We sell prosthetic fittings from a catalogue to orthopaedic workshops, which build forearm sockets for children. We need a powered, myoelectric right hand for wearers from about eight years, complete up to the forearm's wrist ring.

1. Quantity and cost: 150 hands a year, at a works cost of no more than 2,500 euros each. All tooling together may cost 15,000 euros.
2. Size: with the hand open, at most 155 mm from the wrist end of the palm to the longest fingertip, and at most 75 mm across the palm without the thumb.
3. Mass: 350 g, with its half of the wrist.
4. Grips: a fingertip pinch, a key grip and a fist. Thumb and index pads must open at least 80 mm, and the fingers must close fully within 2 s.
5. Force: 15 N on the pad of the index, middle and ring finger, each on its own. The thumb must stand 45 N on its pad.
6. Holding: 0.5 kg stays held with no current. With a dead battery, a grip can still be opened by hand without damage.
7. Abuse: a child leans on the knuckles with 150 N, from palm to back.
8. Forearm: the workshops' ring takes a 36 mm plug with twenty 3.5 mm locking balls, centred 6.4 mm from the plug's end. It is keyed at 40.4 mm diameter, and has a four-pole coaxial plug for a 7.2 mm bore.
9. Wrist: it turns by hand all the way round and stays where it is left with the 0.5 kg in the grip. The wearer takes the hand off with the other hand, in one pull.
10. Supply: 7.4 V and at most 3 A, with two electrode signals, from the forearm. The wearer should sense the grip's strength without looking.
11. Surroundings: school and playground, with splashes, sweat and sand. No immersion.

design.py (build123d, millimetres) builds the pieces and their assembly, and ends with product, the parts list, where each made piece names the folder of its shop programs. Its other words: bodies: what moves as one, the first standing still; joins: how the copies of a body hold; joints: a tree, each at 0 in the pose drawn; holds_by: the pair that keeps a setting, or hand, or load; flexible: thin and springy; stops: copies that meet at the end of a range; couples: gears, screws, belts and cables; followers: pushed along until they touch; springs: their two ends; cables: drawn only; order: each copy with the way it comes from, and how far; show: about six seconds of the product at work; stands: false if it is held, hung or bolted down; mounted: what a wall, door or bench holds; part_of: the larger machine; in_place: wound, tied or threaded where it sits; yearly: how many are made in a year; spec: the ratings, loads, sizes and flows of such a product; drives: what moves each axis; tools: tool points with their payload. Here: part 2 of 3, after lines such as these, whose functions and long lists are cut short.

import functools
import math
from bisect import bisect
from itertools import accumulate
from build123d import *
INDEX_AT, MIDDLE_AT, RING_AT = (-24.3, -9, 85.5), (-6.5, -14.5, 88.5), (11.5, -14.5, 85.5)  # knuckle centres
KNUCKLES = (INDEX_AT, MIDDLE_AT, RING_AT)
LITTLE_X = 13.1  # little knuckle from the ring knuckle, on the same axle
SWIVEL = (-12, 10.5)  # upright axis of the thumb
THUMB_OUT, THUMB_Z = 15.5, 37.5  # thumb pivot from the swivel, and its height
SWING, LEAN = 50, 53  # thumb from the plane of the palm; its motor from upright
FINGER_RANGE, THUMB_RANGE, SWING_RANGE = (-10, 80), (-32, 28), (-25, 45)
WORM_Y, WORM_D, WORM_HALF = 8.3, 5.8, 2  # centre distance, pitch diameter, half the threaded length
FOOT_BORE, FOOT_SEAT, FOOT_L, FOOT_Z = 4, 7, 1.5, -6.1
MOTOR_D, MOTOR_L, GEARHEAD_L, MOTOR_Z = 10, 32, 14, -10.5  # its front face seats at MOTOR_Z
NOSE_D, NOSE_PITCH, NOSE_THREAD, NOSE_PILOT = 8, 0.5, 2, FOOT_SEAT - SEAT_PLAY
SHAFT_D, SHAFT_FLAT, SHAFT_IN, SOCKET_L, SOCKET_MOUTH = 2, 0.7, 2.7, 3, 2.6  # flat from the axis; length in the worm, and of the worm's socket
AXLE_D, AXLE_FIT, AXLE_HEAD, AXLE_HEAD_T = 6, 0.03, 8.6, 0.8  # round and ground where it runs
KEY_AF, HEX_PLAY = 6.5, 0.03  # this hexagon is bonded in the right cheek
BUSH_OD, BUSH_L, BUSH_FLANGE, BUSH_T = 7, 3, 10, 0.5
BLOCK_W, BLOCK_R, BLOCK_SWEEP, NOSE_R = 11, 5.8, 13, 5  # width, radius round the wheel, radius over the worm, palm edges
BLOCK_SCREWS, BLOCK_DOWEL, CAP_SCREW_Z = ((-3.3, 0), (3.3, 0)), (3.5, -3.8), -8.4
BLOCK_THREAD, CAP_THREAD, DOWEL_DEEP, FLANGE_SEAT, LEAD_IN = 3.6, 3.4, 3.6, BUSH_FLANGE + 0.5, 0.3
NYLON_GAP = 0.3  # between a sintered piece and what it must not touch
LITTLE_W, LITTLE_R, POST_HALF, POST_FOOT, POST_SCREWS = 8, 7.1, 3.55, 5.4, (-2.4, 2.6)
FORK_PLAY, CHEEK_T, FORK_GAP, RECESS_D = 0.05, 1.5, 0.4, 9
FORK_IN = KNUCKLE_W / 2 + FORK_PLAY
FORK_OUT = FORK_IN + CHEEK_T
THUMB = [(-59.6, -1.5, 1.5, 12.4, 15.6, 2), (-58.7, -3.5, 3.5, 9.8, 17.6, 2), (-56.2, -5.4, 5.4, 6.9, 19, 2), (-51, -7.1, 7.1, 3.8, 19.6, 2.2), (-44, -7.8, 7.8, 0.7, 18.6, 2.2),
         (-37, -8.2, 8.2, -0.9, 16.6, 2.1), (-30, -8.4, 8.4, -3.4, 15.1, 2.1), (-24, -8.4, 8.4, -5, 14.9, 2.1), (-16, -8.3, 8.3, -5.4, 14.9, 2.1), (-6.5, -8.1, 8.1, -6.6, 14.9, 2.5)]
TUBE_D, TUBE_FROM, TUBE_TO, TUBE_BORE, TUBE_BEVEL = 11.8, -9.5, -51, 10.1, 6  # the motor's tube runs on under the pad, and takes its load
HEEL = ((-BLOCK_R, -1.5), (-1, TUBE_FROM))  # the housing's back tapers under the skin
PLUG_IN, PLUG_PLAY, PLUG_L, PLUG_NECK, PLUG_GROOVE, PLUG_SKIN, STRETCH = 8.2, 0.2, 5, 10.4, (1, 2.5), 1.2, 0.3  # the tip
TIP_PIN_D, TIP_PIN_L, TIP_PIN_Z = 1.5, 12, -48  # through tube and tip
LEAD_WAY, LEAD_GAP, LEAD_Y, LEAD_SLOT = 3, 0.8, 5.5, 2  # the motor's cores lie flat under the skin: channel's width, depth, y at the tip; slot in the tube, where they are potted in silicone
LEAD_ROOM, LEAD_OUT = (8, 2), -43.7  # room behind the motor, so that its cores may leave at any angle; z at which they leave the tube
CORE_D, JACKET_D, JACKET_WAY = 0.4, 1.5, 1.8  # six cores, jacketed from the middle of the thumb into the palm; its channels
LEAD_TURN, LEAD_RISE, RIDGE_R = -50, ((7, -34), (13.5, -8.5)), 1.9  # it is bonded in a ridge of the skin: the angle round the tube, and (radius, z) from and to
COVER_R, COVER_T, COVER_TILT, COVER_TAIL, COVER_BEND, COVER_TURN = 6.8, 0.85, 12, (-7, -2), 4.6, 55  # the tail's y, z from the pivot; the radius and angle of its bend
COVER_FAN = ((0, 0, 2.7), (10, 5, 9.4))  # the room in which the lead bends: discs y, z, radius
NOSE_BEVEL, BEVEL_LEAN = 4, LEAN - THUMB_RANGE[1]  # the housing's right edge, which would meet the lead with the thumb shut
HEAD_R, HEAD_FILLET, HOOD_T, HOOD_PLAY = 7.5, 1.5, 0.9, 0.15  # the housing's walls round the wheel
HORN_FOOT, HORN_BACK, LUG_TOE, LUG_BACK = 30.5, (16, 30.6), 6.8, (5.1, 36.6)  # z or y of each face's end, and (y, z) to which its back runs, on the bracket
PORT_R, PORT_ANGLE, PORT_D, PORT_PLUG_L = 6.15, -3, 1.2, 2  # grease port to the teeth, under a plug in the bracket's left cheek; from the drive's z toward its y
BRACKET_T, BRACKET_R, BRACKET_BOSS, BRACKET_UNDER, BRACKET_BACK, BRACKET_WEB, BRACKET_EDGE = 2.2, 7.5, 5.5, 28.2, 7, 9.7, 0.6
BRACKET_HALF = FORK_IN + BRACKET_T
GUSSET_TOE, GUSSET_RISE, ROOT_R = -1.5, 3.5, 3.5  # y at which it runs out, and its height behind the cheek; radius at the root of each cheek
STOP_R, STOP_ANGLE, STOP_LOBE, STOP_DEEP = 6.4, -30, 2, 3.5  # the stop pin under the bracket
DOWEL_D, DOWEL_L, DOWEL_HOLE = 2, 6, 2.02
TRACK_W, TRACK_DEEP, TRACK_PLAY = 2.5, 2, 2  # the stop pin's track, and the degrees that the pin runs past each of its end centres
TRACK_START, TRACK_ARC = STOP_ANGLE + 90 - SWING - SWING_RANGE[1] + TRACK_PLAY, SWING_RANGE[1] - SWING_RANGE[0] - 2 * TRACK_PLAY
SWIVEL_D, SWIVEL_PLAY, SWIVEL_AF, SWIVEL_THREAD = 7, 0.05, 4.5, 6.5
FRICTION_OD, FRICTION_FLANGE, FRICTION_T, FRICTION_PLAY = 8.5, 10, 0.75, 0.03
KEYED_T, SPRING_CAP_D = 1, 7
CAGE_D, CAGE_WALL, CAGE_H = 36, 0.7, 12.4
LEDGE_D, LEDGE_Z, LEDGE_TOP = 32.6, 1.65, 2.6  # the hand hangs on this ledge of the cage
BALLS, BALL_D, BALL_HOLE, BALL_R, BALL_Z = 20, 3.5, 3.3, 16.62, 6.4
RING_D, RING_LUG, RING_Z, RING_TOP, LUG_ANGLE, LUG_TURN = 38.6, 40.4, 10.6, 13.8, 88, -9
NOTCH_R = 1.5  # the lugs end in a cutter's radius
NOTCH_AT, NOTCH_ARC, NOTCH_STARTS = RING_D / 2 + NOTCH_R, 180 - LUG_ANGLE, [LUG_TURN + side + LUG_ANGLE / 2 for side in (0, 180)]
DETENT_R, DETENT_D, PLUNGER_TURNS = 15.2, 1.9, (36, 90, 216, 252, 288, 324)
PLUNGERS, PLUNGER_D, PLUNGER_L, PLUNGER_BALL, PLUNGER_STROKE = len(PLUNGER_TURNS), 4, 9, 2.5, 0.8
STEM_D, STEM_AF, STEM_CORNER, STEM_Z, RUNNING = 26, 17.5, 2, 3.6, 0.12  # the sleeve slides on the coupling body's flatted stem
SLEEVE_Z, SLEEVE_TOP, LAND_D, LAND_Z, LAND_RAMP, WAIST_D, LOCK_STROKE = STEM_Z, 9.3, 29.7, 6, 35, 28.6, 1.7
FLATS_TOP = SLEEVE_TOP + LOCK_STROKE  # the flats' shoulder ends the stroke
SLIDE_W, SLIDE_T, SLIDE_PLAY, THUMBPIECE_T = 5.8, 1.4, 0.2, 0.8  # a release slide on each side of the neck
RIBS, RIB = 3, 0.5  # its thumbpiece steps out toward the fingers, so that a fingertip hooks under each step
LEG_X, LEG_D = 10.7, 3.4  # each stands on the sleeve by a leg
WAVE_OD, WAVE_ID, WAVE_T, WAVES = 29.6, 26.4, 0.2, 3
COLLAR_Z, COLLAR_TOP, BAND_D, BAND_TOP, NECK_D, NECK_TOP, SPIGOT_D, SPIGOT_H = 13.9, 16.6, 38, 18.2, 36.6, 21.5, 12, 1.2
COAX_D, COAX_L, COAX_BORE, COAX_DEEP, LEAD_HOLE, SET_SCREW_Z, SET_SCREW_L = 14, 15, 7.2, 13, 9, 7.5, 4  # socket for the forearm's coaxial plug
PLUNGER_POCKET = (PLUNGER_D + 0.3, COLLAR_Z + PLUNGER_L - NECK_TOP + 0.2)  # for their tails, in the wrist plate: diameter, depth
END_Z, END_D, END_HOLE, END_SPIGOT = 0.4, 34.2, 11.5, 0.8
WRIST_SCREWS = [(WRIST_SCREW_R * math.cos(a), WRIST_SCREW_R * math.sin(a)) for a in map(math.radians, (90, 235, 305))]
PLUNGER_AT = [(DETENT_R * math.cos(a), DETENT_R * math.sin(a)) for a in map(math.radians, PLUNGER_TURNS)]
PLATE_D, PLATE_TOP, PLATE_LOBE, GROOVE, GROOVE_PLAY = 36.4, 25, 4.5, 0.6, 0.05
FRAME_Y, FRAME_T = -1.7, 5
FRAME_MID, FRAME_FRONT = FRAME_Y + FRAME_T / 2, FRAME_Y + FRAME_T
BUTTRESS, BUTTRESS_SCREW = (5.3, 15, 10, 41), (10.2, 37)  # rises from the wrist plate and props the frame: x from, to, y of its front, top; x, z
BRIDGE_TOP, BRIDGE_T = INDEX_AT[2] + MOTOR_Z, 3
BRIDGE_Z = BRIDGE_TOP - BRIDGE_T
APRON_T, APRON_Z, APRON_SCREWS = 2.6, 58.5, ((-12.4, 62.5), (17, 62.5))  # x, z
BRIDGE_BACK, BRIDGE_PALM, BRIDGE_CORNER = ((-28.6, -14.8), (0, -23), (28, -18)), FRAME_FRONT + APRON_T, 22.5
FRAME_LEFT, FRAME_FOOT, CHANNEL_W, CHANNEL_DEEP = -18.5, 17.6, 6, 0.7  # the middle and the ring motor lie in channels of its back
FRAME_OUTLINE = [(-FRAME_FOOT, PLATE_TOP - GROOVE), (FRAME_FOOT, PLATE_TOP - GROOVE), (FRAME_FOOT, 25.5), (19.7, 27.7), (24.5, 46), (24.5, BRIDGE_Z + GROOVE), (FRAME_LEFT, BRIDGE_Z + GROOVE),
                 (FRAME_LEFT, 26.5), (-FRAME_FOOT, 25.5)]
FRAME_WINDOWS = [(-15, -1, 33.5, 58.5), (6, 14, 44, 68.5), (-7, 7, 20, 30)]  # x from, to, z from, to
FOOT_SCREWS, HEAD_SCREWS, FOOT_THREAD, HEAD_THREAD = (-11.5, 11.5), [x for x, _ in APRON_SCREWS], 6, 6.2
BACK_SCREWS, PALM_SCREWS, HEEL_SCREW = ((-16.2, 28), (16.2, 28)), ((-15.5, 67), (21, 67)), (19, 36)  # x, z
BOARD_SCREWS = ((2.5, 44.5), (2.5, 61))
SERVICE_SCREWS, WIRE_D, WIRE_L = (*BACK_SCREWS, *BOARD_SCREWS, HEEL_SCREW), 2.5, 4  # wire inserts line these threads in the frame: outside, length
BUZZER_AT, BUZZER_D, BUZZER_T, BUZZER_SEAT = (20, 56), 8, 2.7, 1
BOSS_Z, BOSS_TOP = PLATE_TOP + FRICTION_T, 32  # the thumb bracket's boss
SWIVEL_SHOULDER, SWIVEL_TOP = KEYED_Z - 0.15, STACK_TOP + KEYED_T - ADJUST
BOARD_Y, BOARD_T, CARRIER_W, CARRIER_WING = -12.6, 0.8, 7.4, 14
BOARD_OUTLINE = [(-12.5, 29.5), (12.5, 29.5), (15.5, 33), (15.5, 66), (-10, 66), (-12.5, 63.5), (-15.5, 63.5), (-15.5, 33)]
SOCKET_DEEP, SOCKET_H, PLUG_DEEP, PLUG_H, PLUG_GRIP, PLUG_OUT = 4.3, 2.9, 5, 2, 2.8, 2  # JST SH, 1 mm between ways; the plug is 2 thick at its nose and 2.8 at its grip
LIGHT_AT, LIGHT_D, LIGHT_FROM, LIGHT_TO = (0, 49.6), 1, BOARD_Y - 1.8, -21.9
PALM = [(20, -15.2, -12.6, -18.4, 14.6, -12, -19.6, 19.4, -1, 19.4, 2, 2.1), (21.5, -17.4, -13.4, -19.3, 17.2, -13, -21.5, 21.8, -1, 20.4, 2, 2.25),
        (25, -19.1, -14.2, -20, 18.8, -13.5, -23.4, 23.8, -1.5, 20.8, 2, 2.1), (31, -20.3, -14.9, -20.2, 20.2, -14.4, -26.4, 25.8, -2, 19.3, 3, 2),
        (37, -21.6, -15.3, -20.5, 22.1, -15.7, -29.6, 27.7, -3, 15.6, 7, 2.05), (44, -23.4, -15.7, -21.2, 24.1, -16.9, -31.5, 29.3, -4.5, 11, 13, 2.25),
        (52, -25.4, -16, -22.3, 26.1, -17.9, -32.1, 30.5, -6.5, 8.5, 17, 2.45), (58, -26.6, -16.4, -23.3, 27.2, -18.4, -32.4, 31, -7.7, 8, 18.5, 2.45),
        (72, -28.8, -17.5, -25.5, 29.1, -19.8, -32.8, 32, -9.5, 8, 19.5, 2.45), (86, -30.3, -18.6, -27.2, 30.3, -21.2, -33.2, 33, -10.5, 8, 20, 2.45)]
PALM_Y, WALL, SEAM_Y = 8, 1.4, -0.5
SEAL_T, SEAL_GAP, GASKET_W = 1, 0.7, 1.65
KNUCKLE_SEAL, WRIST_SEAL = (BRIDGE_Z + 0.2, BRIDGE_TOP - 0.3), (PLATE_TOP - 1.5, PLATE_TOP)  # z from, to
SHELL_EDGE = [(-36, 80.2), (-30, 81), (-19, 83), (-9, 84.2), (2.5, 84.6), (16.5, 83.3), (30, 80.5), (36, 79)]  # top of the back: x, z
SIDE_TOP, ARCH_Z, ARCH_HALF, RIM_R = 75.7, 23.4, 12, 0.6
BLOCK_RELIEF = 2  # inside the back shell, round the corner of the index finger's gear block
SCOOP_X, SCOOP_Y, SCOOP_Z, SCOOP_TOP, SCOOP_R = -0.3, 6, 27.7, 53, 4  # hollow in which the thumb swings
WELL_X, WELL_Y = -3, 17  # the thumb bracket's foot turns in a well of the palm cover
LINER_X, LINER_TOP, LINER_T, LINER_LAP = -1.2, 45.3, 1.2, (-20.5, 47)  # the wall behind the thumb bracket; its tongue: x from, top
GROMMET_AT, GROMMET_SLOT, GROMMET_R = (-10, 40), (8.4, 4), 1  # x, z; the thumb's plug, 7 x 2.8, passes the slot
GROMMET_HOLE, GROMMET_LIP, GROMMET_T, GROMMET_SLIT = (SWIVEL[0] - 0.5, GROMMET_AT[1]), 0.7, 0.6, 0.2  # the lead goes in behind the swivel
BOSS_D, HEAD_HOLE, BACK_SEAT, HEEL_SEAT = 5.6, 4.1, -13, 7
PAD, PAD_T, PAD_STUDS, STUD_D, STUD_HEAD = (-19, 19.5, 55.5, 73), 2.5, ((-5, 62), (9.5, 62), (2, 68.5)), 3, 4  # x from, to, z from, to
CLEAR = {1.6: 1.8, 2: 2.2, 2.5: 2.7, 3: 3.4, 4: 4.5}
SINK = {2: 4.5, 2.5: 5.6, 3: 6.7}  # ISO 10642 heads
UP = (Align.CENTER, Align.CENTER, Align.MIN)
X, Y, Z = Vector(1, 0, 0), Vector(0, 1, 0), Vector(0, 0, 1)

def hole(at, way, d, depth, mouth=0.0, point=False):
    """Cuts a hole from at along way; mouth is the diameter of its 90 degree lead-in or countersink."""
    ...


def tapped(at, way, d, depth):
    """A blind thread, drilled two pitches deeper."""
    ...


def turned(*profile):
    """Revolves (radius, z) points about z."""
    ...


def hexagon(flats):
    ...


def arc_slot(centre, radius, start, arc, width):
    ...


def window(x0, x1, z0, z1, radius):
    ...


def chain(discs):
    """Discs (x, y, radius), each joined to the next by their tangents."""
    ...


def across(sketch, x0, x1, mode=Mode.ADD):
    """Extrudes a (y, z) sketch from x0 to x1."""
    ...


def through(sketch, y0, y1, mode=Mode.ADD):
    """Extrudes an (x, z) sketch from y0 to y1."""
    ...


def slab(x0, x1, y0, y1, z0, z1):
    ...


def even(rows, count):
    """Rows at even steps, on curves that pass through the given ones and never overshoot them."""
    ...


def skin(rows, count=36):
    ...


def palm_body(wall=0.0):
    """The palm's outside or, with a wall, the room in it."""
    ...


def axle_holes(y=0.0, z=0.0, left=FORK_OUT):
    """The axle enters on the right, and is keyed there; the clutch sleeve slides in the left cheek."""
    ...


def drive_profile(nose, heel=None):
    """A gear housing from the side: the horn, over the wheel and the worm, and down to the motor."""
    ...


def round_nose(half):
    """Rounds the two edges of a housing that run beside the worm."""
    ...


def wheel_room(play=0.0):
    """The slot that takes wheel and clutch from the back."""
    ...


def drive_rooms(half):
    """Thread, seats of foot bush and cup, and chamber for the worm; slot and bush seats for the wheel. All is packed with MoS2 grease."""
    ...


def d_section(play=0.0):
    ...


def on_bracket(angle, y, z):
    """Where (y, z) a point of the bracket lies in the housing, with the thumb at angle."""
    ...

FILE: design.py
def head_profile():
    """The thumb's gear housing from the side, with the horn and the lug that end its travel."""
    opened, shut = THUMB_RANGE
    horn = [(BRACKET_WEB, THUMB_Z), (BRACKET_WEB, HORN_FOOT), (BRACKET_WEB + 1, HORN_FOOT - 0.4), HORN_BACK, (THUMB_OUT, THUMB_Z)]
    lug = [(THUMB_OUT, THUMB_Z), LUG_BACK, (LUG_TOE, BOSS_TOP), (THUMB_OUT, BOSS_TOP)]
    with BuildSketch() as side:
        add(drive_profile(TUBE_D / 2, HEEL))
        Circle(HEAD_R)
        for angle, stop in ((opened, horn), (shut, lug)):
            Polygon(*(on_bracket(angle, *corner) for corner in stop), align=None)
        fillet([corner for corner in side.vertices() if abs(Vector(corner).length - HEAD_R) < 0.001], HEAD_FILLET)
    return side.sketch


def housing_head():
    half = TUBE_D / 2
    with BuildPart() as head:
        across(head_profile(), -half, half)
        round_nose(half)
    return head.part


def motor_tube(d):
    """Its end is bevelled at the back, where the thumb grows slim."""
    back = WORM_Y - TUBE_D / 2
    with BuildPart() as tube:
        with Locations((0, WORM_Y, TUBE_TO)):
            Cylinder(d / 2, TUBE_FROM - TUBE_TO + 1, align=UP)
        with BuildSketch() as bevel:
            Polygon((back - 1, TUBE_TO - 1), (back + TUBE_BEVEL + 1, TUBE_TO - 1), (back - 1, TUBE_TO + TUBE_BEVEL + 1), align=None)
        across(bevel.sketch, -d, d, Mode.SUBTRACT)
    return tube.part


def on_ridge(z):
    """Where (x, y) the jacketed lead lies in the thumb's skin, at z."""
    (r0, z0), (r1, z1) = LEAD_RISE
    return tuple(Vector(0, WORM_Y) + Vector(r0 + (r1 - r0) * (z - z0) / (z1 - z0), 0).rotate(Axis.Z, LEAD_TURN))[:2]


def rib(*ends):
    """A ruled rib out to the lead; each end is its z, the disc (x, y, radius) from which it stands out, and its radius round the lead."""
    return Solid.make_loft([(Pos(0, 0, z) * chain([foot, (*on_ridge(z), radius)])).face().outer_wire() for z, foot, radius in ends])


def lead_slot():
    return chain([(LEAD_Y, TUBE_TO, LEAD_SLOT / 2), (LEAD_Y, LEAD_OUT, LEAD_SLOT / 2)])


PORT_AT = tuple(Vector(0, PORT_R).rotate(Axis.Z, -PORT_ANGLE))[:2]  # y, z


def make_thumb_housing():
    half = TUBE_D / 2
    with BuildPart() as housing:
        add([housing_head(), motor_tube(TUBE_D)])
        hole((0, WORM_Y, TUBE_TO), Z, TUBE_BORE, MOTOR_Z - TUBE_TO, TUBE_BORE + 2 * LEAD_IN)
        for side in (-1, 1):
            hole((side * BLOCK_W / 2, 0, 0), X * side, FLANGE_SEAT, 1)
        across(lead_slot(), half / 2, half, Mode.SUBTRACT)
        with BuildSketch(Plane.XY.rotated((BEVEL_LEAN, 0, 0))):
            Polygon((half, BLOCK_SWEEP - NOSE_BEVEL), (half, BLOCK_SWEEP + 1), (half - NOSE_BEVEL - 1, BLOCK_SWEEP + 1), align=None)
        extrude(amount=BLOCK_SWEEP, both=True, mode=Mode.SUBTRACT)
        hole((half, WORM_Y, TIP_PIN_Z), -X, TIP_PIN_D, TUBE_D)
        hole((-half, *PORT_AT), X, PORT_D, half)
        drive_rooms(BLOCK_W / 2)
    return housing.part


def make_thumb_hood():
    """Closes the wheel's slot, flush with its walls."""
    with BuildSketch() as band:
        Circle(HEAD_R)
        Circle(HEAD_R - HOOD_T, mode=Mode.SUBTRACT)
        Polygon((0, 0), (-3.6, -9), (9, -9), (9, 7), align=None, mode=Mode.SUBTRACT)
    with BuildPart() as hood:
        across(band.sketch, -BLOCK_W / 2, BLOCK_W / 2)
        add(wheel_room(HOOD_PLAY), mode=Mode.INTERSECT)
    return hood.part


def tip_outside():
    r, spigot, (g0, g1) = TUBE_D / 2, (TUBE_BORE - PLUG_PLAY) / 2, PLUG_GROOVE
    under_skin = [(z, x0 + PLUG_SKIN, x1 - PLUG_SKIN, y0 + PLUG_SKIN, y1 - PLUG_SKIN, fullness) for z, x0, x1, y0, y1, fullness in THUMB[2:6]]
    with BuildPart() as tip:
        turned((0, PLUG_IN), (spigot, PLUG_IN), (spigot, 0), (r, 0), (r, -g0), (PLUG_NECK / 2, -g0), (PLUG_NECK / 2, -g1), (r, -g1), (r, -PLUG_L), (0, -PLUG_L))
        add(Pos(0, -WORM_Y, -TUBE_TO) * skin(under_skin, 10), mode=Mode.INTERSECT)
    return tip.part


def make_thumb_tip():
    """Shuts the motor's tube, in which it is pinned, and holds the skin by its groove."""
    y = LEAD_Y - WORM_Y
    with BuildPart() as tip:
        add(tip_outside())
        hole((0, 0, PLUG_IN), -Z, *LEAD_ROOM)
        add(slab(0, 7, -7, y + LEAD_SLOT / 2, PLUG_IN - LEAD_ROOM[1], PLUG_IN), mode=Mode.SUBTRACT)
        hole((TUBE_D / 2, 0, TIP_PIN_Z - TUBE_TO), -X, TIP_PIN_D, TUBE_D)
    return tip.part


def thumb_outside():
    with BuildPart() as thumb:
        add(skin(THUMB, 30))
        add(rib((THUMB[6][0], (2, 4, 4.5), RIDGE_R), (THUMB[-1][0], (2, 1.2, 5.5), RIDGE_R)))
        for side in (-1, 1):
            hole((side * 3, 0, 0), X * side, 2 * (BRACKET_R + FORK_GAP), 8)
    return thumb.part


def thumb_room():
    """What the thumb's skin is pulled over, with the way for the motor's leads."""
    half, start = TUBE_D / 2, LEAD_RISE[0][1]
    with BuildPart() as channel:
        across(chain([(LEAD_Y, LEAD_OUT, LEAD_WAY / 2), (on_ridge(start)[1] + 0.5, start, LEAD_WAY / 2)]), 2, half + LEAD_GAP)
        with Locations((0, WORM_Y, TUBE_TO)):
            Cylinder(half + LEAD_GAP, -TUBE_TO, align=UP, mode=Mode.INTERSECT)
    with BuildPart() as room:
        add(housing_head())
        add(slab(-12, 12, -12, 18, THUMB[-1][0] + 0.5, 12), mode=Mode.SUBTRACT)
        add([motor_tube(TUBE_D - STRETCH), Pos(0, WORM_Y, TUBE_TO) * tip_outside(), channel.part])
        add(rib(*((z, (0, WORM_Y, JACKET_WAY / 2 + 0.1), JACKET_WAY / 2) for z in (start - 4, THUMB[-1][0] + 0.5))))
    return room.part


def make_thumb_skin():
    with BuildPart() as cover:
        add(thumb_outside())
        add(thumb_room(), mode=Mode.SUBTRACT)
    return cover.part


STOP_AT = (STOP_R * math.cos(math.radians(STOP_ANGLE)), STOP_R * math.sin(math.radians(STOP_ANGLE)))
BRACKET_FOOT = [(0, 0, BRACKET_BOSS), (*STOP_AT, STOP_LOBE)]
PORT_PLUG_AT = tuple(Vector(THUMB_OUT, THUMB_Z) + Vector(PORT_AT).rotate(Axis.Z, 180 - LEAN))[:2]  # y, z


def bracket_plan():
    with BuildSketch() as plan:
        add(chain(BRACKET_FOOT))
        Polygon((-BRACKET_BOSS + 0.6, -2.4), (STOP_AT[0] + STOP_LOBE - 0.02, STOP_AT[1]), (BRACKET_HALF, BRACKET_BACK), (BRACKET_HALF, 26), (-BRACKET_HALF, 26), (-BRACKET_HALF, BRACKET_BACK), align=None)
    return plan.sketch


def bracket_side(gusset=False):
    root = [(BRACKET_BACK, BOSS_TOP + GUSSET_RISE), (GUSSET_TOE, BOSS_TOP)] if gusset else [(BRACKET_BACK, BOSS_TOP)]
    with BuildSketch() as side:
        add(chain([(BRACKET_BACK + 2, BRACKET_UNDER + 2, 2), (THUMB_OUT, THUMB_Z, BRACKET_R)]))
        Polygon((-8, BRACKET_UNDER), (BRACKET_BACK + 2, BRACKET_UNDER), (THUMB_OUT, THUMB_Z),
                (THUMB_OUT, THUMB_Z + BRACKET_R), (BRACKET_BACK + 3, THUMB_Z + BRACKET_R - 0.6), (BRACKET_BACK, THUMB_Z + 3), *root, (-8, BOSS_TOP), align=None)
        fillet([side.vertices().sort_by_distance(corner)[0] for corner in root], ROOT_R)
    return side.sketch


def make_thumb_bracket():
    with BuildPart() as bracket:
        across(bracket_side(), -BRACKET_HALF, FORK_IN)
        across(bracket_side(gusset=True), FORK_IN, BRACKET_HALF)
        left, *_, right = bracket.faces().filter_by(Axis.X).sort_by(Axis.X)
        chamfer(left.edges() + right.edges(), BRACKET_EDGE)
        extrude(bracket_plan(), 50, mode=Mode.INTERSECT)
        extrude(Plane.XY.offset(BOSS_Z) * chain(BRACKET_FOOT), BOSS_TOP - BOSS_Z, dir=Z)
        add(slab(-FORK_IN, FORK_IN, 0, 30, BOSS_TOP, 50), mode=Mode.SUBTRACT)
        add(slab(-FORK_IN, FORK_IN, BRACKET_WEB, 30, 0, 50), mode=Mode.SUBTRACT)
        hole((FORK_OUT, THUMB_OUT, THUMB_Z), X, RECESS_D, 2)
        axle_holes(THUMB_OUT, THUMB_Z, BRACKET_HALF)
        hole((-BRACKET_HALF, *PORT_PLUG_AT), X, 2, BRACKET_T)
        for z, along in ((BOSS_Z, Z), (BOSS_TOP, -Z)):
            hole((0, 0, z), along, FRICTION_OD, 4, FRICTION_OD + 2 * LEAD_IN)
        hole((*STOP_AT, BOSS_Z), Z, DOWEL_HOLE, STOP_DEEP)
        hole((*STOP_AT, BOSS_Z), Z, DOWEL_D - 0.4, BOSS_TOP - BOSS_Z)
    return bracket.part


JACKET_X = FORK_OUT + AXLE_HEAD_T + JACKET_WAY / 2 - 0.1
COVER_OUT, COVER_PIVOT = JACKET_X + JACKET_WAY / 2 + COVER_T, Vector(JACKET_X - COVER_BEND, *COVER_TAIL)  # its outer face, and the centre of its bend


def make_lead_cover():
    """Shields the thumb's lead where it crosses the pivot, and anchors it on the bracket."""
    way, wall = JACKET_WAY / 2, JACKET_WAY / 2 + COVER_T
    with BuildSketch(Plane.XZ.offset(-COVER_TAIL[0])) as trough:
        add(window(BRACKET_HALF + 0.2, COVER_OUT, COVER_TAIL[1] - wall, COVER_TAIL[1] + wall, 0.1))
        add(window(0, JACKET_X + way, COVER_TAIL[1] - way, COVER_TAIL[1] + way, way - 0.1), mode=Mode.SUBTRACT)
    with BuildPart() as cover:
        across(chain([(COVER_TAIL[0] + 0.5, COVER_TAIL[1], wall), (0, 0, COVER_R)]), BRACKET_HALF, COVER_OUT)
        fillet(cover.edges().group_by(Axis.X)[-1], 0.5)
        add(slab(0, 20, -20, COVER_TAIL[0], -20, 20), mode=Mode.SUBTRACT)
        across(chain([(*COVER_TAIL, way), *COVER_FAN]), 0, JACKET_X + way, Mode.SUBTRACT)
        hole((BRACKET_HALF, 0, 0), X, RECESS_D, NYLON_GAP + 0.1)
        revolve(trough.sketch, Axis(COVER_PIVOT, -Z), COVER_TURN)
    return cover.part


def keyed(d):
    with BuildPart() as washer:
        Cylinder(d / 2, KEYED_T, align=UP)
        extrude(hexagon(SWIVEL_AF), KEYED_T, mode=Mode.SUBTRACT)
    return washer.part


def make_keyed_washer():
    return keyed(FRICTION_FLANGE)


def make_spring_cap():
    """Presses the disc springs; being keyed, it passes no torque to the adjusting screw."""
    return keyed(SPRING_CAP_D)


FRICTION_R, FRICTION_END = (FRICTION_OD - FRICTION_PLAY) / 2, -3


def make_friction_bush():
    with BuildPart() as bush:
        turned((0, FRICTION_END), (FRICTION_R - 0.2, FRICTION_END), (FRICTION_R, FRICTION_END + 0.2), (FRICTION_R, 0), (FRICTION_FLANGE / 2, 0), (FRICTION_FLANGE / 2, FRICTION_T), (0, FRICTION_T))
        hole((0, 0, FRICTION_T), -Z, SWIVEL_D, FRICTION_T - FRICTION_END, SWIVEL_D + 2 * LEAD_IN)
    return bush.part


# ================================================================ wrist
def make_ball_cage():
    out, inside = CAGE_D / 2, CAGE_D / 2 - CAGE_WALL
    with BuildPart() as cage:
        turned((inside, 0), (out - LEAD_IN, 0), (out, LEAD_IN), (out, CAGE_H - LEAD_IN), (out - LEAD_IN, CAGE_H), (inside, CAGE_H),
               (inside, LEDGE_TOP), (LEDGE_D / 2, LEDGE_TOP), (LEDGE_D / 2, LEDGE_Z), (inside, LEDGE_Z))
        for k in range(BALLS):
            way = X.rotate(Axis.Z, 360 * k / BALLS)
            hole(way * (inside - 1) + Z * BALL_Z, way, BALL_HOLE, 2)
    return cage.part


RING_BORE, RING_SEAT = STEM_D + RUNNING, CAGE_D + 0.1  # runs on the coupling body, and centres the cage


def make_detent_ring():
    lug = RING_LUG / 2
    with BuildPart() as ring:
        turned((RING_SEAT / 2, RING_Z), (lug - LEAD_IN, RING_Z), (lug, RING_Z + LEAD_IN), (lug, RING_TOP), (RING_BORE / 2, RING_TOP), (RING_BORE / 2, CAGE_H), (RING_SEAT / 2, CAGE_H))
        extrude(ring_reliefs(), 20, mode=Mode.SUBTRACT)
        for k in range(BALLS):
            with Locations(Rot(0, 0, 360 * k / BALLS) * Pos(DETENT_R, 0, RING_TOP - DETENT_D / 2)):
                Cone(0, DETENT_D / 2, DETENT_D / 2, align=UP, mode=Mode.SUBTRACT)
    return ring.part


def ring_reliefs():
    """Between the two lugs that key the ring in the forearm."""
    with BuildSketch() as reliefs:
        for start in NOTCH_STARTS:
            add(arc_slot((0, 0), NOTCH_AT, start, NOTCH_ARC, 2 * NOTCH_R))
    return reliefs.sketch


def stem_section(play=0.0):
    with BuildSketch() as section:
        Circle((STEM_D + play) / 2)
        Rectangle(STEM_AF + play, 2 * STEM_D, mode=Mode.INTERSECT)
        fillet([corner for corner in section.vertices() if abs(corner.Y) > 1], STEM_CORNER + play / 2)
    return section.sketch


WAIST_Z = LAND_Z - (LAND_D - WAIST_D) / 2 / math.tan(math.radians(LAND_RAMP))
SLIDE_Z, THUMBPIECE_X = COLLAR_TOP + 0.1, RING_LUG / 2 + 0.15

SLIDE_TOP = SLIDE_Z + SLIDE_T


def make_lock_sleeve():
    land, waist = LAND_D / 2, WAIST_D / 2
    with BuildPart() as lock:
        turned((0, SLEEVE_Z), (waist, SLEEVE_Z), (waist, WAIST_Z), (land, LAND_Z), (land, SLEEVE_TOP), (0, SLEEVE_TOP))
        extrude(stem_section(RUNNING), CAGE_H, mode=Mode.SUBTRACT)
        for x in (-LEG_X, LEG_X):
            hole((x, 0, SLEEVE_TOP), -Z, 2, SLEEVE_TOP - SLEEVE_Z)
    return lock.part


def slide_plan(out, play=0.0):
    half = (SLIDE_W + play) / 2
    with BuildSketch() as plan:
        with BuildLine():
            Polyline((LEG_X, -half), (out, -half), (out, half), (LEG_X, half))
            ThreePointArc((LEG_X, half), (LEG_X - half, 0), (LEG_X, -half))
        make_face()
    return plan.sketch


def make_release_slide():
    with BuildPart() as slide:
        for k in range(RIBS):
            out = THUMBPIECE_X + THUMBPIECE_T + k * RIB
            with BuildSketch(Plane.XY.offset(SLIDE_Z - (RIBS - 1 - k) * SLIDE_T)) as step:
                add(slide_plan(out) if k == RIBS - 1 else Pos((THUMBPIECE_X + out) / 2, 0) * Rectangle(out - THUMBPIECE_X, SLIDE_W, mode=Mode.PRIVATE))
                fillet(step.vertices().group_by(Axis.X)[-1], RIB)
            extrude(amount=SLIDE_T, dir=Z)
        with Locations((LEG_X, 0, SLEEVE_TOP)):
            Cylinder(LEG_D / 2, SLIDE_Z - SLEEVE_TOP, align=UP)
        hole((LEG_X, 0, SLIDE_TOP), -Z, CLEAR[2], SLIDE_TOP - SLEEVE_TOP, SINK[2])
    return slide.part


COAX_Z = STEM_Z + END_SPIGOT
COAX_TOP = COAX_Z + COAX_L
COAX_SEAT = (COAX_D + 0.1, COAX_TOP + 0.1)  # diameter, z of its floor
COUPLING_LOWER = [(STEM_D / 2 - LEAD_IN, STEM_Z), (STEM_D / 2, STEM_Z + LEAD_IN), (STEM_D / 2, COLLAR_Z), (RING_LUG / 2 - 0.2, COLLAR_Z), (RING_LUG / 2, COLLAR_Z + 0.2)]
COUPLING_UPPER = [(RING_LUG / 2, COLLAR_TOP - 0.5), (RING_LUG / 2 - 0.5, COLLAR_TOP), (BAND_D / 2, COLLAR_TOP), (BAND_D / 2, BAND_TOP), (NECK_D / 2, BAND_TOP + (BAND_D - NECK_D) / 2),
                  (NECK_D / 2, NECK_TOP), (SPIGOT_D / 2 - 0.02, NECK_TOP), (SPIGOT_D / 2 - 0.02, NECK_TOP + SPIGOT_H - LEAD_IN), (SPIGOT_D / 2 - 0.02 - LEAD_IN, NECK_TOP + SPIGOT_H)]


def make_coupling_body():
    with BuildPart() as body:
        turned((0, STEM_Z), *COUPLING_LOWER, *COUPLING_UPPER, (0, NECK_TOP + SPIGOT_H))
        with BuildSketch() as flats:
            Rectangle(STEM_D + 2, STEM_D - 2)
            add(stem_section(), mode=Mode.SUBTRACT)
        extrude(flats.sketch, FLATS_TOP, mode=Mode.SUBTRACT)
        for turn in (0, 180):
            extrude(Rot(0, 0, turn) * Pos(0, 0, COLLAR_TOP) * slide_plan(RING_LUG, SLIDE_PLAY), 10, dir=Z, mode=Mode.SUBTRACT)
        for x in (-LEG_X, LEG_X):
            hole((x, 0, COLLAR_TOP), -Z, LEG_D + SLIDE_PLAY, COLLAR_TOP - FLATS_TOP)
        hole((0, 0, STEM_Z), Z, COAX_SEAT[0], COAX_SEAT[1] - STEM_Z, COAX_SEAT[0] + 2 * LEAD_IN)
        hole((0, 0, STEM_Z), Z, LEAD_HOLE, 20)
        hole((0, -STEM_D / 2, SET_SCREW_Z), Y, 3, 7)
        for x, y in WRIST_SCREWS:
            hole((x, y, STEM_Z), Z, CLEAR[3], 20)
        for x, y in PLUNGER_AT:
            hole((x, y, COLLAR_Z), Z, PLUNGER_D, 10)
    return body.part


END_TOP, END_JOURNAL = LEDGE_Z - 0.05, LEDGE_D - RUNNING
END_PROFILE = [(END_D / 2 - 0.4, END_Z), (END_D / 2, END_Z + 0.4), (END_D / 2, END_TOP), (END_JOURNAL / 2, END_TOP), (END_JOURNAL / 2, LEDGE_TOP - 0.2), (END_JOURNAL / 2 - 0.2, LEDGE_TOP),
               (STEM_D / 2, LEDGE_TOP), (STEM_D / 2, STEM_Z - LEAD_IN), (STEM_D / 2 - LEAD_IN, STEM_Z), (COAX_D / 2, STEM_Z), (COAX_D / 2, COAX_Z - LEAD_IN), (COAX_D / 2 - LEAD_IN, COAX_Z)]


def make_end_plate():
    with BuildPart() as plate:
        turned((END_HOLE / 2, END_Z), *END_PROFILE, (END_HOLE / 2, COAX_Z))
        for x, y in WRIST_SCREWS:
            hole((x, y, END_Z), Z, CLEAR[3], 5, SINK[3])
    return plate.part


# ================================================================ frame
PLATE_OUTLINE = [(0, 0, PLATE_D / 2), (*SWIVEL, PLATE_LOBE)]


def make_wrist_plate():
    x0, x1, front, top = BUTTRESS
    r = (SWIVEL_D - SWIVEL_PLAY) / 2
    with BuildPart() as plate:
        with BuildSketch(Plane.XY.offset(NECK_TOP)):
            add(chain(PLATE_OUTLINE))
        extrude(amount=PLATE_TOP - NECK_TOP)
        add(slab(x0, x1, FRAME_FRONT, front, PLATE_TOP, top))
        with Locations((*SWIVEL, PLATE_TOP)):
            Cylinder(r, SWIVEL_SHOULDER - PLATE_TOP, align=UP)
        extrude(Pos(*SWIVEL, SWIVEL_SHOULDER) * hexagon(SWIVEL_AF - HEX_PLAY), SWIVEL_TOP - SWIVEL_SHOULDER)
        tapped((*SWIVEL, SWIVEL_TOP), -Z, 3, SWIVEL_THREAD)
        hole((BUTTRESS_SCREW[0], FRAME_FRONT, BUTTRESS_SCREW[1]), Y, 4, front - FRAME_FRONT)
        add(slab(-30, 30, FRAME_Y - GROOVE_PLAY, FRAME_FRONT, PLATE_TOP - GROOVE, 30), mode=Mode.SUBTRACT)
        hole((0, 0, NECK_TOP), Z, SPIGOT_D, 5, SPIGOT_D + 2 * LEAD_IN)
        for x, y in WRIST_SCREWS:
            hole((x, y, NECK_TOP), Z, 3, 5)
        for x, y in PLUNGER_AT:
            hole((x, y, NECK_TOP), Z, *PLUNGER_POCKET)
        for x in FOOT_SCREWS:
            hole((x, FRAME_MID, NECK_TOP), Z, CLEAR[3], 5, SINK[3])
        extrude(Plane.XY.offset(PLATE_TOP - TRACK_DEEP) * arc_slot(SWIVEL, STOP_R, TRACK_START, TRACK_ARC, TRACK_W), 3, dir=Z, mode=Mode.SUBTRACT)
    return plate.part


def motor_channels():
    """x from, to, z from, to."""
    return [(x - CHANNEL_W / 2, x + CHANNEL_W / 2, z + MOTOR_Z - MOTOR_L - 1.5, BRIDGE_TOP) for x, _, z in KNUCKLES[1:]]


def make_frame():
    with BuildSketch() as face:
        Polygon(*FRAME_OUTLINE, align=None)
        for opening in FRAME_WINDOWS:
            add(window(*opening, 3), mode=Mode.SUBTRACT)
    with BuildPart() as frame:
        through(face.sketch, FRAME_Y, FRAME_FRONT)
        for x, z in SERVICE_SCREWS:
            hole((x, FRAME_Y, z), Y, WIRE_D, FRAME_T)
        for x, z in PALM_SCREWS:
            hole((x, FRAME_Y, z), Y, CLEAR[2], FRAME_T)
        for x, z in APRON_SCREWS:
            hole((x, FRAME_Y, z), Y, 3, FRAME_T)
        for channel in motor_channels():
            through(window(*channel, 2), FRAME_Y, FRAME_Y + CHANNEL_DEEP, Mode.SUBTRACT)
        hole((BUTTRESS_SCREW[0], FRAME_Y, BUTTRESS_SCREW[1]), Y, CLEAR[4], FRAME_T)
        hole((BUZZER_AT[0], FRAME_Y, BUZZER_AT[1]), Y, BUZZER_D + 0.2, BUZZER_SEAT)
        for x in FOOT_SCREWS:
            tapped((x, FRAME_MID, PLATE_TOP - GROOVE), Z, 3, FOOT_THREAD)
        for x in HEAD_SCREWS:
            tapped((x, FRAME_MID, BRIDGE_Z + GROOVE), -Z, 2.5, HEAD_THREAD)
    return frame.part


MOTOR_AT = [(x, y + WORM_Y) for x, y, _ in KNUCKLES]
UNIT_SCREWS = [(x + dx, y + dy) for x, y, _ in KNUCKLES for dx, dy in BLOCK_SCREWS] + [(RING_AT[0] + LITTLE_X, RING_AT[1] + dy) for dy in POST_SCREWS]
UNIT_DOWELS = [(x + BLOCK_DOWEL[0], y + BLOCK_DOWEL[1], z + MOTOR_Z) for x, y, z in KNUCKLES]
RISER = MIDDLE_AT[2] - INDEX_AT[2]
MOTOR_HOLE, RISER_R = MOTOR_D + 0.3, MOTOR_D / 2 + 1.1
APRON_RIGHT, BRIDGE_TURN = 23.8, 20  # the outline leaves the index motor so many degrees left of its front


def bridge_outline():
    """The bridge and the index motor together, round which the knuckle seal runs."""
    (_, left), _, (right, _) = BRIDGE_BACK
    (x, y), r = MOTOR_AT[0], MOTOR_D / 2
    with BuildSketch() as outline:
        with BuildLine():
            ThreePointArc(*BRIDGE_BACK)
            Polyline(BRIDGE_BACK[2], (right, SEAM_Y), (BRIDGE_CORNER, BRIDGE_PALM), (x + r, BRIDGE_PALM), tangent := Vector(x, y) + Vector(0, r).rotate(Axis.Z, BRIDGE_TURN))
            RadiusArc(tangent, (x - r, y), -r)
            Polyline((x - r, y), (x - r, left + 1.8), BRIDGE_BACK[0])
        make_face()
    return outline.sketch


def make_knuckle_bridge():
    (ix, iy), (mx, my, _) = MOTOR_AT[0], MIDDLE_AT
    with BuildPart() as bridge:
        extrude(Plane.XY.offset(APRON_Z) * bridge_outline(), BRIDGE_TOP - APRON_Z, dir=Z)
        add([slab(-40, 40, -30, FRAME_FRONT, 0, BRIDGE_Z), slab(-40, FRAME_LEFT, -30, 10, 0, BRIDGE_Z), slab(APRON_RIGHT, 40, -30, 10, 0, BRIDGE_Z)], mode=Mode.SUBTRACT)
        add(slab(-40, ix + 1, iy - 2.5, 10, 0, BRIDGE_TOP), mode=Mode.SUBTRACT)
        with BuildSketch(Plane.XY.offset(BRIDGE_TOP)):
            add(window(mx - BLOCK_W / 2, mx + BLOCK_W / 2, my - BLOCK_R, my + WORM_Y, 0.5))
            with Locations(MOTOR_AT[1]):
                Circle(RISER_R)
        extrude(amount=RISER)
        add(slab(ix, 30, FRAME_Y - GROOVE_PLAY, FRAME_FRONT, 0, BRIDGE_Z + GROOVE), mode=Mode.SUBTRACT)
        for x, y in MOTOR_AT:
            hole((x, y, BRIDGE_Z), Z, MOTOR_HOLE, 10)
        for x, y in UNIT_SCREWS:
            hole((x, y, BRIDGE_Z), Z, CLEAR[2], 10)
        for x, y in UNIT_SCREWS[2:4]:
            hole((x, y, BRIDGE_Z), Z, HEAD_HOLE, RISER)
        for x, y, _ in UNIT_DOWELS:
            hole((x, y, BRIDGE_Z), Z, DOWEL_HOLE, 10)
        for x in HEAD_SCREWS:
            hole((x, FRAME_MID, BRIDGE_TOP), -Z, CLEAR[2.5], 5, SINK[2.5])
        for x, z in APRON_SCREWS:
            hole((x, BRIDGE_PALM, z), -Y, CLEAR[3], APRON_T, SINK[3])
        for d, places in ((CLEAR[2] + 0.2, PALM_SCREWS), (STUD_HEAD + 0.6, PAD_STUDS)):
            for x, z in places:
                hole((x, BRIDGE_PALM, z), -Y, d, APRON_T)
    return bridge.part


def make_board_carrier():
    """Stands between two motors and carries the board."""
    (x, z0), (_, z1) = BOARD_SCREWS
    with BuildPart() as carrier:
        add(slab(x - CARRIER_W / 2, x + CARRIER_W / 2, BOARD_Y, FRAME_Y, z0 - 3, z1 + 3))
        add(slab(x - CARRIER_WING / 2, x + CARRIER_WING / 2, BOARD_Y, MOTOR_AT[1][1] - 2, z0 - 3, z1 + 3))
        for mx, my in MOTOR_AT[1:]:
            hole((mx, my, z0 - 3), Z, MOTOR_D + 0.8, 40)
        through(window(x - 5, x + 5, z0 + 3.5, z1 - 3.5, 2), BOARD_Y + 2, FRAME_Y, Mode.SUBTRACT)
        for _, z in BOARD_SCREWS:
            hole((x, BOARD_Y, z), Y, CLEAR[2] + 0.2, 20)
    return carrier.part


def make_board():
    with BuildPart() as board:
        with BuildSketch():
            Polygon(*BOARD_OUTLINE, align=None)
            with Locations(*BOARD_SCREWS):
                Circle(CLEAR[2] / 2, mode=Mode.SUBTRACT)
        extrude(amount=BOARD_T)
    return board.part


# ================================================================ shells
def scoop(grow=0.0):
    with BuildPart() as hollow:
        add(slab(-60, SCOOP_X + grow, SCOOP_Y - grow, 40, SCOOP_Z - grow, SCOOP_TOP + grow))
        fillet(hollow.edges().filter_by(Axis.Y).group_by(Axis.X)[-1].sort_by(Axis.Z)[-1], 3 * SCOOP_R + grow)
        fillet(hollow.edges().filter_by(Axis.Z).group_by(Axis.X)[-1].sort_by(Axis.Y)[0], 1 + grow)
    return hollow.part


def boss(x, z, y0, y1, d=BOSS_D):
    return Solid.make_cylinder(d / 2, y1 - y0, Plane((x, y0, z), z_dir=Y))


def band(outline, by, z0, z1, mode=Mode.ADD):
    """An outline, grown by so much, from z0 to z1."""
    return extrude(Plane.XY.offset(z0) * offset(outline, by, mode=Mode.PRIVATE), z1 - z0, dir=Z, mode=mode)


def palm_room():
    """The room in both shells, less the ribs that reach the two seals."""
    with BuildPart() as room:
        add(palm_body(WALL))
        add([slab(-50, 50, -40, 40, 0, PLATE_TOP), slab(-50, 50, -40, 40, BRIDGE_Z, BRIDGE_TOP - 0.1)], mode=Mode.SUBTRACT)
        band(bridge_outline(), SEAL_GAP, BRIDGE_Z - 0.3, BRIDGE_TOP + 0.2)
        band(chain(PLATE_OUTLINE), SEAL_GAP, NECK_TOP - NYLON_GAP, PLATE_TOP + NYLON_GAP)
    return room.part


def seal(outline, z0, z1):
    """Foam tape, stuck round an outline."""
    with BuildPart() as tape:
        band(outline, SEAL_T, z0, z1)
        extrude(Plane.XY.offset(z0) * outline, z1 - z0, dir=Z, mode=Mode.SUBTRACT)
    return tape.part


def gasket_outline(side):
    """A seam from the back, with a tab to each of the two bands; y is the height."""
    edge = []
    for z, *_, x0, x1, widest, palm, flat, fullness in even(PALM, 16):
        rise = (SEAM_Y - widest) / (palm - widest)
        edge.append((side * (flat + (abs(x1 if side > 0 else x0) - flat) * (1 - rise ** fullness) ** (1 / fullness)), z))
    reach = BRIDGE_BACK[2][0] if side > 0 else MOTOR_D / 2 - MOTOR_AT[0][0]
    with BuildSketch() as half:
        with BuildLine():
            Spline(*edge)
            Polyline(edge[-1], (0, edge[-1][1]), (0, edge[0][1]), edge[0])
        make_face()
    strip = lambda out, z0, z1: Pos(0, (z0 + z1) / 2) * Rectangle(2 * out, z1 - z0, mode=Mode.PRIVATE)
    with BuildSketch() as flat:
        add(half.sketch)
        add(strip(40, WRIST_SEAL[0], KNUCKLE_SEAL[1]), mode=Mode.INTERSECT)
        add(Pos(-side * GASKET_W, 0) * half.sketch & strip(40, PLATE_TOP + NYLON_GAP, BRIDGE_Z - 0.3), mode=Mode.SUBTRACT)
        add([strip(PLATE_D / 2 + SEAL_T, 0, PLATE_TOP + 1), strip(reach + SEAL_T, BRIDGE_Z - 0.3, 80)], mode=Mode.SUBTRACT)
    return flat.sketch


def make_left_gasket():
    with BuildPart() as gasket:
        extrude(gasket_outline(-1), SEAL_T, dir=Z)
    return gasket.part


def make_right_gasket():
    with BuildPart() as gasket:
        extrude(gasket_outline(1), SEAL_T, dir=Z)
    return gasket.part


def make_back_shell():
    left, back = INDEX_AT[0] - BLOCK_W / 2 - NYLON_GAP, INDEX_AT[1] - BLOCK_R - NYLON_GAP
    with BuildPart() as room:
        add(palm_room())
        add([boss(x, z, -30, FRAME_Y) for x, z in (*BACK_SCREWS, *PALM_SCREWS)], mode=Mode.SUBTRACT)
    with BuildSketch() as above:
        with BuildLine():
            Spline(*SHELL_EDGE)
            Polyline(SHELL_EDGE[-1], (SHELL_EDGE[-1][0], 95), (SHELL_EDGE[0][0], 95), SHELL_EDGE[0])
        make_face()
    with BuildSketch() as arch:
        Polygon((-ARCH_HALF - 5, 18), (ARCH_HALF + 5, 18), (ARCH_HALF, ARCH_Z), (-ARCH_HALF, ARCH_Z), align=None)
    with BuildPart() as shell:
        add(palm_body())
        add(room.part, mode=Mode.SUBTRACT)
        add(slab(-50, 50, SEAM_Y - SEAL_GAP, 40, 0, 100), mode=Mode.SUBTRACT)
        through(above.sketch, -40, 10, Mode.SUBTRACT)
        for (x, y, z), way, radius in ((INDEX_AT, -X, INDEX_AT[2] - SIDE_TOP + 0.1), (Vector(RING_AT) + X * LITTLE_X, X, LITTLE_R + FORK_GAP)):
            hole((x, y, z), way, 2 * radius, 12)
        hole(Vector(RING_AT) + X * (LITTLE_X - LITTLE_W / 2), X, 2 * (LITTLE_R + NYLON_GAP), LITTLE_W / 2 + 0.1)
        add(slab(-50, 0, INDEX_AT[1], 10, SIDE_TOP, 100), mode=Mode.SUBTRACT)
        add(slab(0, 50, RING_AT[1] + 3, 10, SIDE_TOP, 100), mode=Mode.SUBTRACT)
        hole((0, 0, 15), Z, NECK_D + 2 * NYLON_GAP, NECK_TOP - 15)
        through(arch.sketch, -30, -8, Mode.SUBTRACT)
        for x, z in BACK_SCREWS:
            hole((x, BACK_SEAT, z), -Y, HEAD_HOLE, 10)
            hole((x, BACK_SEAT, z), Y, CLEAR[2] + 0.2, 15)
        for x, z in PALM_SCREWS:
            hole((x, FRAME_Y, z), -Y, 3, 5)
        hole((LIGHT_AT[0], LIGHT_FROM, LIGHT_AT[1]), -Y, LIGHT_D + NYLON_GAP, 10)
        rim = shell.faces().filter_by(GeomType.EXTRUSION).sort_by(Axis.Z)[-1]
        fillet(rim.edges().sort_by(SortBy.LENGTH)[-2:], RIM_R)
        relief = window(left, left + BLOCK_RELIEF, back, back + BLOCK_RELIEF, NYLON_GAP)
        extrude(Plane.XY.offset(BRIDGE_TOP - NYLON_GAP) * relief, INDEX_AT[2] - BRIDGE_TOP, dir=Z, mode=Mode.SUBTRACT)
    return shell.part


LINER_Z, LINER_FRONT = PLATE_TOP + 0.1, FRAME_FRONT + LINER_T


def make_palm_cover():
    """Open behind the thumb bracket, so that it goes on over it; the liner shuts the palm there."""
    with BuildPart() as room:
        add(palm_room())
        add([scoop(WALL), slab(-50, WELL_X + 1.2, SCOOP_Y - WALL, 40, 0, SCOOP_Z)], mode=Mode.SUBTRACT)
        add([boss(*HEEL_SCREW, FRAME_FRONT, 30, BOSS_D + 0.6), *(boss(x, z, BRIDGE_PALM, 30, BOSS_D + 0.6) for x, z in PALM_SCREWS)], mode=Mode.SUBTRACT)
    with BuildSketch(Plane.XY.offset(PLATE_TOP)) as well:
        add(chain([(*SWIVEL, BRACKET_BOSS + NYLON_GAP), (SWIVEL[0], 0, BRACKET_BOSS + NYLON_GAP)]))
        add(window(SWIVEL[0] - 2, WELL_X, -4, WELL_Y, 4))
    with BuildPart() as cover:
        add(palm_body())
        add(scoop(), mode=Mode.SUBTRACT)
        add(room.part, mode=Mode.SUBTRACT)
        add(slab(-50, 50, SEAM_Y, 40, 0, BRIDGE_TOP - 0.1), mode=Mode.INTERSECT)
        hole((0, 0, 15), Z, NECK_D + 2 * NYLON_GAP, NECK_TOP - 15)
        band(chain(PLATE_OUTLINE), SEAL_GAP, NECK_TOP - NYLON_GAP, PLATE_TOP + NYLON_GAP, Mode.SUBTRACT)
        hole((*MOTOR_AT[0], BRIDGE_TOP - MOTOR_L), Z, MOTOR_D + 0.5, MOTOR_L)
        extrude(well.sketch, SCOOP_Z - PLATE_TOP + 0.5, dir=Z, mode=Mode.SUBTRACT)
        add(slab(-50, LINER_X, -10, SCOOP_Y - WALL, LINER_Z - 0.2, LINER_TOP + 0.2), mode=Mode.SUBTRACT)
        add(slab(-50, WELL_X, 0, SCOOP_Y + 1, SCOOP_Z, LINER_TOP + 0.2), mode=Mode.SUBTRACT)
        for x, z in PALM_SCREWS:
            hole((x, PALM_Y - 0.2, z), Y, SINK[2], 2)
            hole((x, PALM_Y - 0.2, z), -Y, CLEAR[2] + 0.2, 5, SINK[2])
        hole((HEEL_SCREW[0], HEEL_SEAT, HEEL_SCREW[1]), Y, HEAD_HOLE, 20)
        hole((HEEL_SCREW[0], HEEL_SEAT, HEEL_SCREW[1]), -Y, CLEAR[2] + 0.2, 5)
        for x, z in PAD_STUDS:
            hole((x, PALM_Y + 1, z), -Y, STUD_D + 0.1, 4)
    return cover.part


def grommet_slot(grow=0.0):
    with BuildSketch() as slot:
        with Locations(GROMMET_AT):
            RectangleRounded(*(size + 2 * grow for size in GROMMET_SLOT), GROMMET_R + grow)
    return slot.sketch


def make_liner():
    """Shuts the palm behind the thumb bracket, and laps under the cover."""
    (left, lap_top), foot = LINER_LAP, BRIDGE_TOP - MOTOR_L - 0.5
    bulge = Solid.make_cylinder(MOTOR_HOLE / 2 + 1, LINER_TOP - foot + 1, Plane((*MOTOR_AT[0], foot - 1)))  # round the index motor's end
    with BuildPart() as liner:
        add(palm_body())
        add((slab(-50, LINER_X, -10, LINER_FRONT, LINER_Z, LINER_TOP) + bulge) & slab(-50, 0, SEAM_Y, 10, 0, lap_top), mode=Mode.INTERSECT)
        add(palm_body(WALL) & slab(-50, 0, -10, FRAME_FRONT, 0, lap_top), mode=Mode.SUBTRACT)
        add(slab(left, LINER_X, FRAME_FRONT, LINER_FRONT, LINER_TOP, lap_top))
        hole((*MOTOR_AT[0], foot), Z, MOTOR_HOLE, 10)
        through(grommet_slot(), 0, SCOOP_Y, Mode.SUBTRACT)
    return liner.part


def grommet_way(y0, y1):
    """The hole for the jacketed lead, and the slit that lets it in."""
    x, z = GROMMET_HOLE
    return boss(x, z, y0, y1, JACKET_D - 0.1) + slab(x - GROMMET_SLIT / 2, x + GROMMET_SLIT / 2, y0, y1, z, z + GROMMET_SLOT[1])


def make_lead_grommet():
    """Seals the liner's slot and grips the thumb's leads."""
    with BuildPart() as grommet:
        through(grommet_slot(0.05), FRAME_FRONT, LINER_FRONT)
        for y in (FRAME_FRONT - GROMMET_T, LINER_FRONT):
            through(grommet_slot(GROMMET_LIP), y, y + GROMMET_T)
        add(grommet_way(0, SCOOP_Y), mode=Mode.SUBTRACT)
    return grommet.part


def make_palm_pad():
    """Soft lining that buttons into the palm cover."""
    with BuildPart() as pad:
        through(window(*PAD, 6), 0, PAD_T)
        fillet(pad.edges().group_by(Axis.Y)[-1], PAD_T - 0.6)
        for x, z in PAD_STUDS:
            with Locations(Plane((x, 0, z), z_dir=-Y)):
                Cylinder(STUD_D / 2, WALL + 0.1, align=UP)
            with Locations(Plane((x, -WALL - 0.1, z), z_dir=-Y)):
                Cone(STUD_HEAD / 2, STUD_D / 2 - 0.3, 1.4, align=UP)
    return pad.part


# ================================================================ bought parts
def screw(d, length, head, high, sunk=False):
    """A socket screw: ISO 4762, or ISO 10642 if sunk."""
    tip = 0.12 * d
    crown = [(head / 2, 0), (d / 2, -high)] if sunk else [(head / 2 - 0.15, high), (head / 2, high - 0.15), (head / 2, 0), (d / 2, 0)]
    top = crown[0][1]
    with BuildPart() as part:
        turned((0, top), *crown, (d / 2, tip - length), (d / 2 - tip, -length), (0, -length))
        with BuildSketch(Plane.XY.offset(top)):
            RegularPolygon((0.33 if sunk else 0.39) * d, 6, major_radius=False)
        extrude(amount=-0.55 * high, mode=Mode.SUBTRACT)
    return part.part


def make_adjusting_screw():
    """ISO 7380, M3 x 6."""
    with BuildPart() as part:
        turned((0, 1.65), (1.15, 1.65), (2.6, 0.66), (2.85, 0.25), (2.85, 0), (1.5, 0), (1.5, -5.64), (1.14, -6), (0, -6))
        extrude(Plane.XY.offset(1.65) * hexagon(2), -1, mode=Mode.SUBTRACT)
    return part.part


def set_screw(d, length):
    """ISO 4026."""
    tip = 0.12 * d
    with BuildPart() as part:
        turned((0, 0), (d / 2, 0), (d / 2, tip - length), (d / 2 - tip, -length), (0, -length))
        with BuildSketch():
            RegularPolygon(d / 4, 6, major_radius=False)
        extrude(amount=-0.38 * length, mode=Mode.SUBTRACT)
    return part.part


def sleeve(bore, outside, length, start=0.0):
    with BuildPart() as part:
        turned((bore / 2, start), (outside / 2, start), (outside / 2, start + length), (bore / 2, start + length))
    return part.part


def make_tip_pin():
    """A slotted spring pin, as fitted."""
    r, half = TIP_PIN_D / 2, TIP_PIN_L / 2
    with BuildPart() as pin:
        turned((r - 0.3, -half), (r - 0.15, -half), (r, 0.35 - half), (r, half - 0.35), (r - 0.15, half), (r - 0.3, half))
        add(slab(0, r, -0.1, 0.1, -half, half), mode=Mode.SUBTRACT)
    return pin.part


def dowel_pin(length):
    r = DOWEL_D / 2
    with BuildPart() as pin:
        turned((0, 0), (r - 0.1, 0), (r, 0.35), (r, length - 0.15), (r - 0.15, length), (0, length))
    return pin.part


def make_bush():
    end = BUSH_T - BUSH_L
    with BuildPart() as bush:
        turned((AXLE_D / 2, end), (BUSH_OD / 2 - 0.3, end), (BUSH_OD / 2, end + 0.5), (BUSH_OD / 2, 0), (BUSH_FLANGE / 2, 0), (BUSH_FLANGE / 2, BUSH_T - LEAD_IN),
               (BUSH_FLANGE / 2 - LEAD_IN, BUSH_T), (AXLE_D / 2 + 0.2, BUSH_T), (AXLE_D / 2, BUSH_T - 0.2))
    return bush.part


NOSE_L = FOOT_Z - MOTOR_Z


def make_gearmotor():
    """Threaded nose, planetary head, motor and encoder cap; the front face is z = 0."""
    r = MOTOR_D / 2
    with BuildPart() as motor:
        turned((0, -MOTOR_L), (r - 0.3, -MOTOR_L), (r, 0.3 - MOTOR_L), (r, -GEARHEAD_L - 0.3), (r - 0.2, -GEARHEAD_L), (r, 0.3 - GEARHEAD_L), (r, 0), (NOSE_D / 2, 0),
               (NOSE_D / 2, NOSE_THREAD), (NOSE_PILOT / 2, NOSE_THREAD), (NOSE_PILOT / 2, NOSE_L - 0.2), (NOSE_PILOT / 2 - 0.2, NOSE_L), (2.8, NOSE_L), (2.8, NOSE_L - 0.5), (0, NOSE_L - 0.5))
        hole((0, 0, NOSE_L), -Z, SHAFT_D + 0.04, NOSE_L + 3)
        for y in (-3, 3):  # for the pin spanner
            hole((0, y, -MOTOR_L), Z, 1.2, 1)
    return motor.part


def make_motor_shaft():
    with BuildPart() as shaft:
        turned((0, -3), (SHAFT_D / 2, -3), (SHAFT_D / 2, NOSE_L - 0.3), (0, NOSE_L - 0.3))
        extrude(Plane.XY.offset(NOSE_L - 0.3) * d_section(0.02), SHAFT_IN + 0.3)
        chamfer(shaft.edges().group_by(Axis.Z)[-1], 0.2)
    return shaft.part


def disc_spring(outside, inside, thick, high):
    with BuildPart() as disc:
        turned((outside / 2, 0), (outside / 2, thick), (inside / 2, high), (inside / 2, high - thick))
    return disc.part


def make_wave_spring():
    """At its fitted height; it is 4.2 high when free."""
    swell, turns = (CAGE_H - SLEEVE_TOP - WAVE_T) / 2, [math.radians(10 * k) for k in range(36)]
    rims = [Edge.make_spline([(d / 2 * math.cos(t), d / 2 * math.sin(t), swell * (1 + math.cos(WAVES * t))) for t in turns], periodic=True) for d in (WAVE_ID, WAVE_OD)]
    with BuildPart() as spring:
        extrude(Face.make_surface_from_curves(*rims), WAVE_T, dir=Z)
    return spring.part


def make_ball():
    with BuildPart() as ball:
        Sphere(BALL_D / 2)
    return ball.part


def make_plunger_body():
    r, ball = PLUNGER_D / 2, PLUNGER_BALL / 2
    with BuildPart() as body:
        turned((ball - 0.03, 0), (r - 0.4, 0), (r, -0.4), (r, 0.4 - PLUNGER_L), (r - 0.4, -PLUNGER_L), (0, -PLUNGER_L), (0, -6.5), (ball + 0.05, -6.5), (ball + 0.05, -0.09), (ball - 0.03, -0.09))
        with Locations((0, 0, -PLUNGER_L)):
            Box(2 * PLUNGER_D, 0.6, 1.6, mode=Mode.SUBTRACT)
    return body.part


def make_plunger_ball():
    with BuildPart() as ball:
        with Locations((0, 0, PLUNGER_STROKE - PLUNGER_BALL / 2)):
            Sphere(PLUNGER_BALL / 2)
    return ball.part

def make_coaxial_socket():
    with BuildPart() as socket:
        Cylinder(COAX_D / 2, COAX_L, align=UP)
        hole((0, 0, 0), Z, COAX_BORE, COAX_DEEP, COAX_BORE + 1.6)
        for k in range(4):  # contact rings: plus, minus and two electrodes
            with Locations((0, 0, 3 + 2.5 * k)):
                Cylinder(COAX_BORE / 2 + 0.4, 1.2, align=UP, mode=Mode.SUBTRACT)
    return socket.part


def make_light_guide():
    with BuildPart() as rod:
        Cylinder(LIGHT_D / 2, LIGHT_FROM - LIGHT_TO, align=UP)
    return rod.part


def make_buzzer():
    with BuildPart() as coin:
        Cylinder(BUZZER_D / 2, BUZZER_T, align=UP)
        chamfer(coin.edges().group_by(Axis.Z)[-1], 0.3)
    return coin.part


def lead_socket(ways):
    """Opens toward -y; a rib keys its plug, and its sides grip it."""
    with BuildPart() as socket:
        Box(ways + 2, SOCKET_DEEP, SOCKET_H, align=UP)
        add(slab(-ways / 2 - 0.49, ways / 2 + 0.49, -5, PLUG_DEEP - PLUG_OUT - SOCKET_DEEP / 2, 0.4, 0.44 + PLUG_H), mode=Mode.SUBTRACT)
        add(slab(-0.3, 0.3, -SOCKET_DEEP / 2, 1, 0.3, 0.7))
    return socket.part
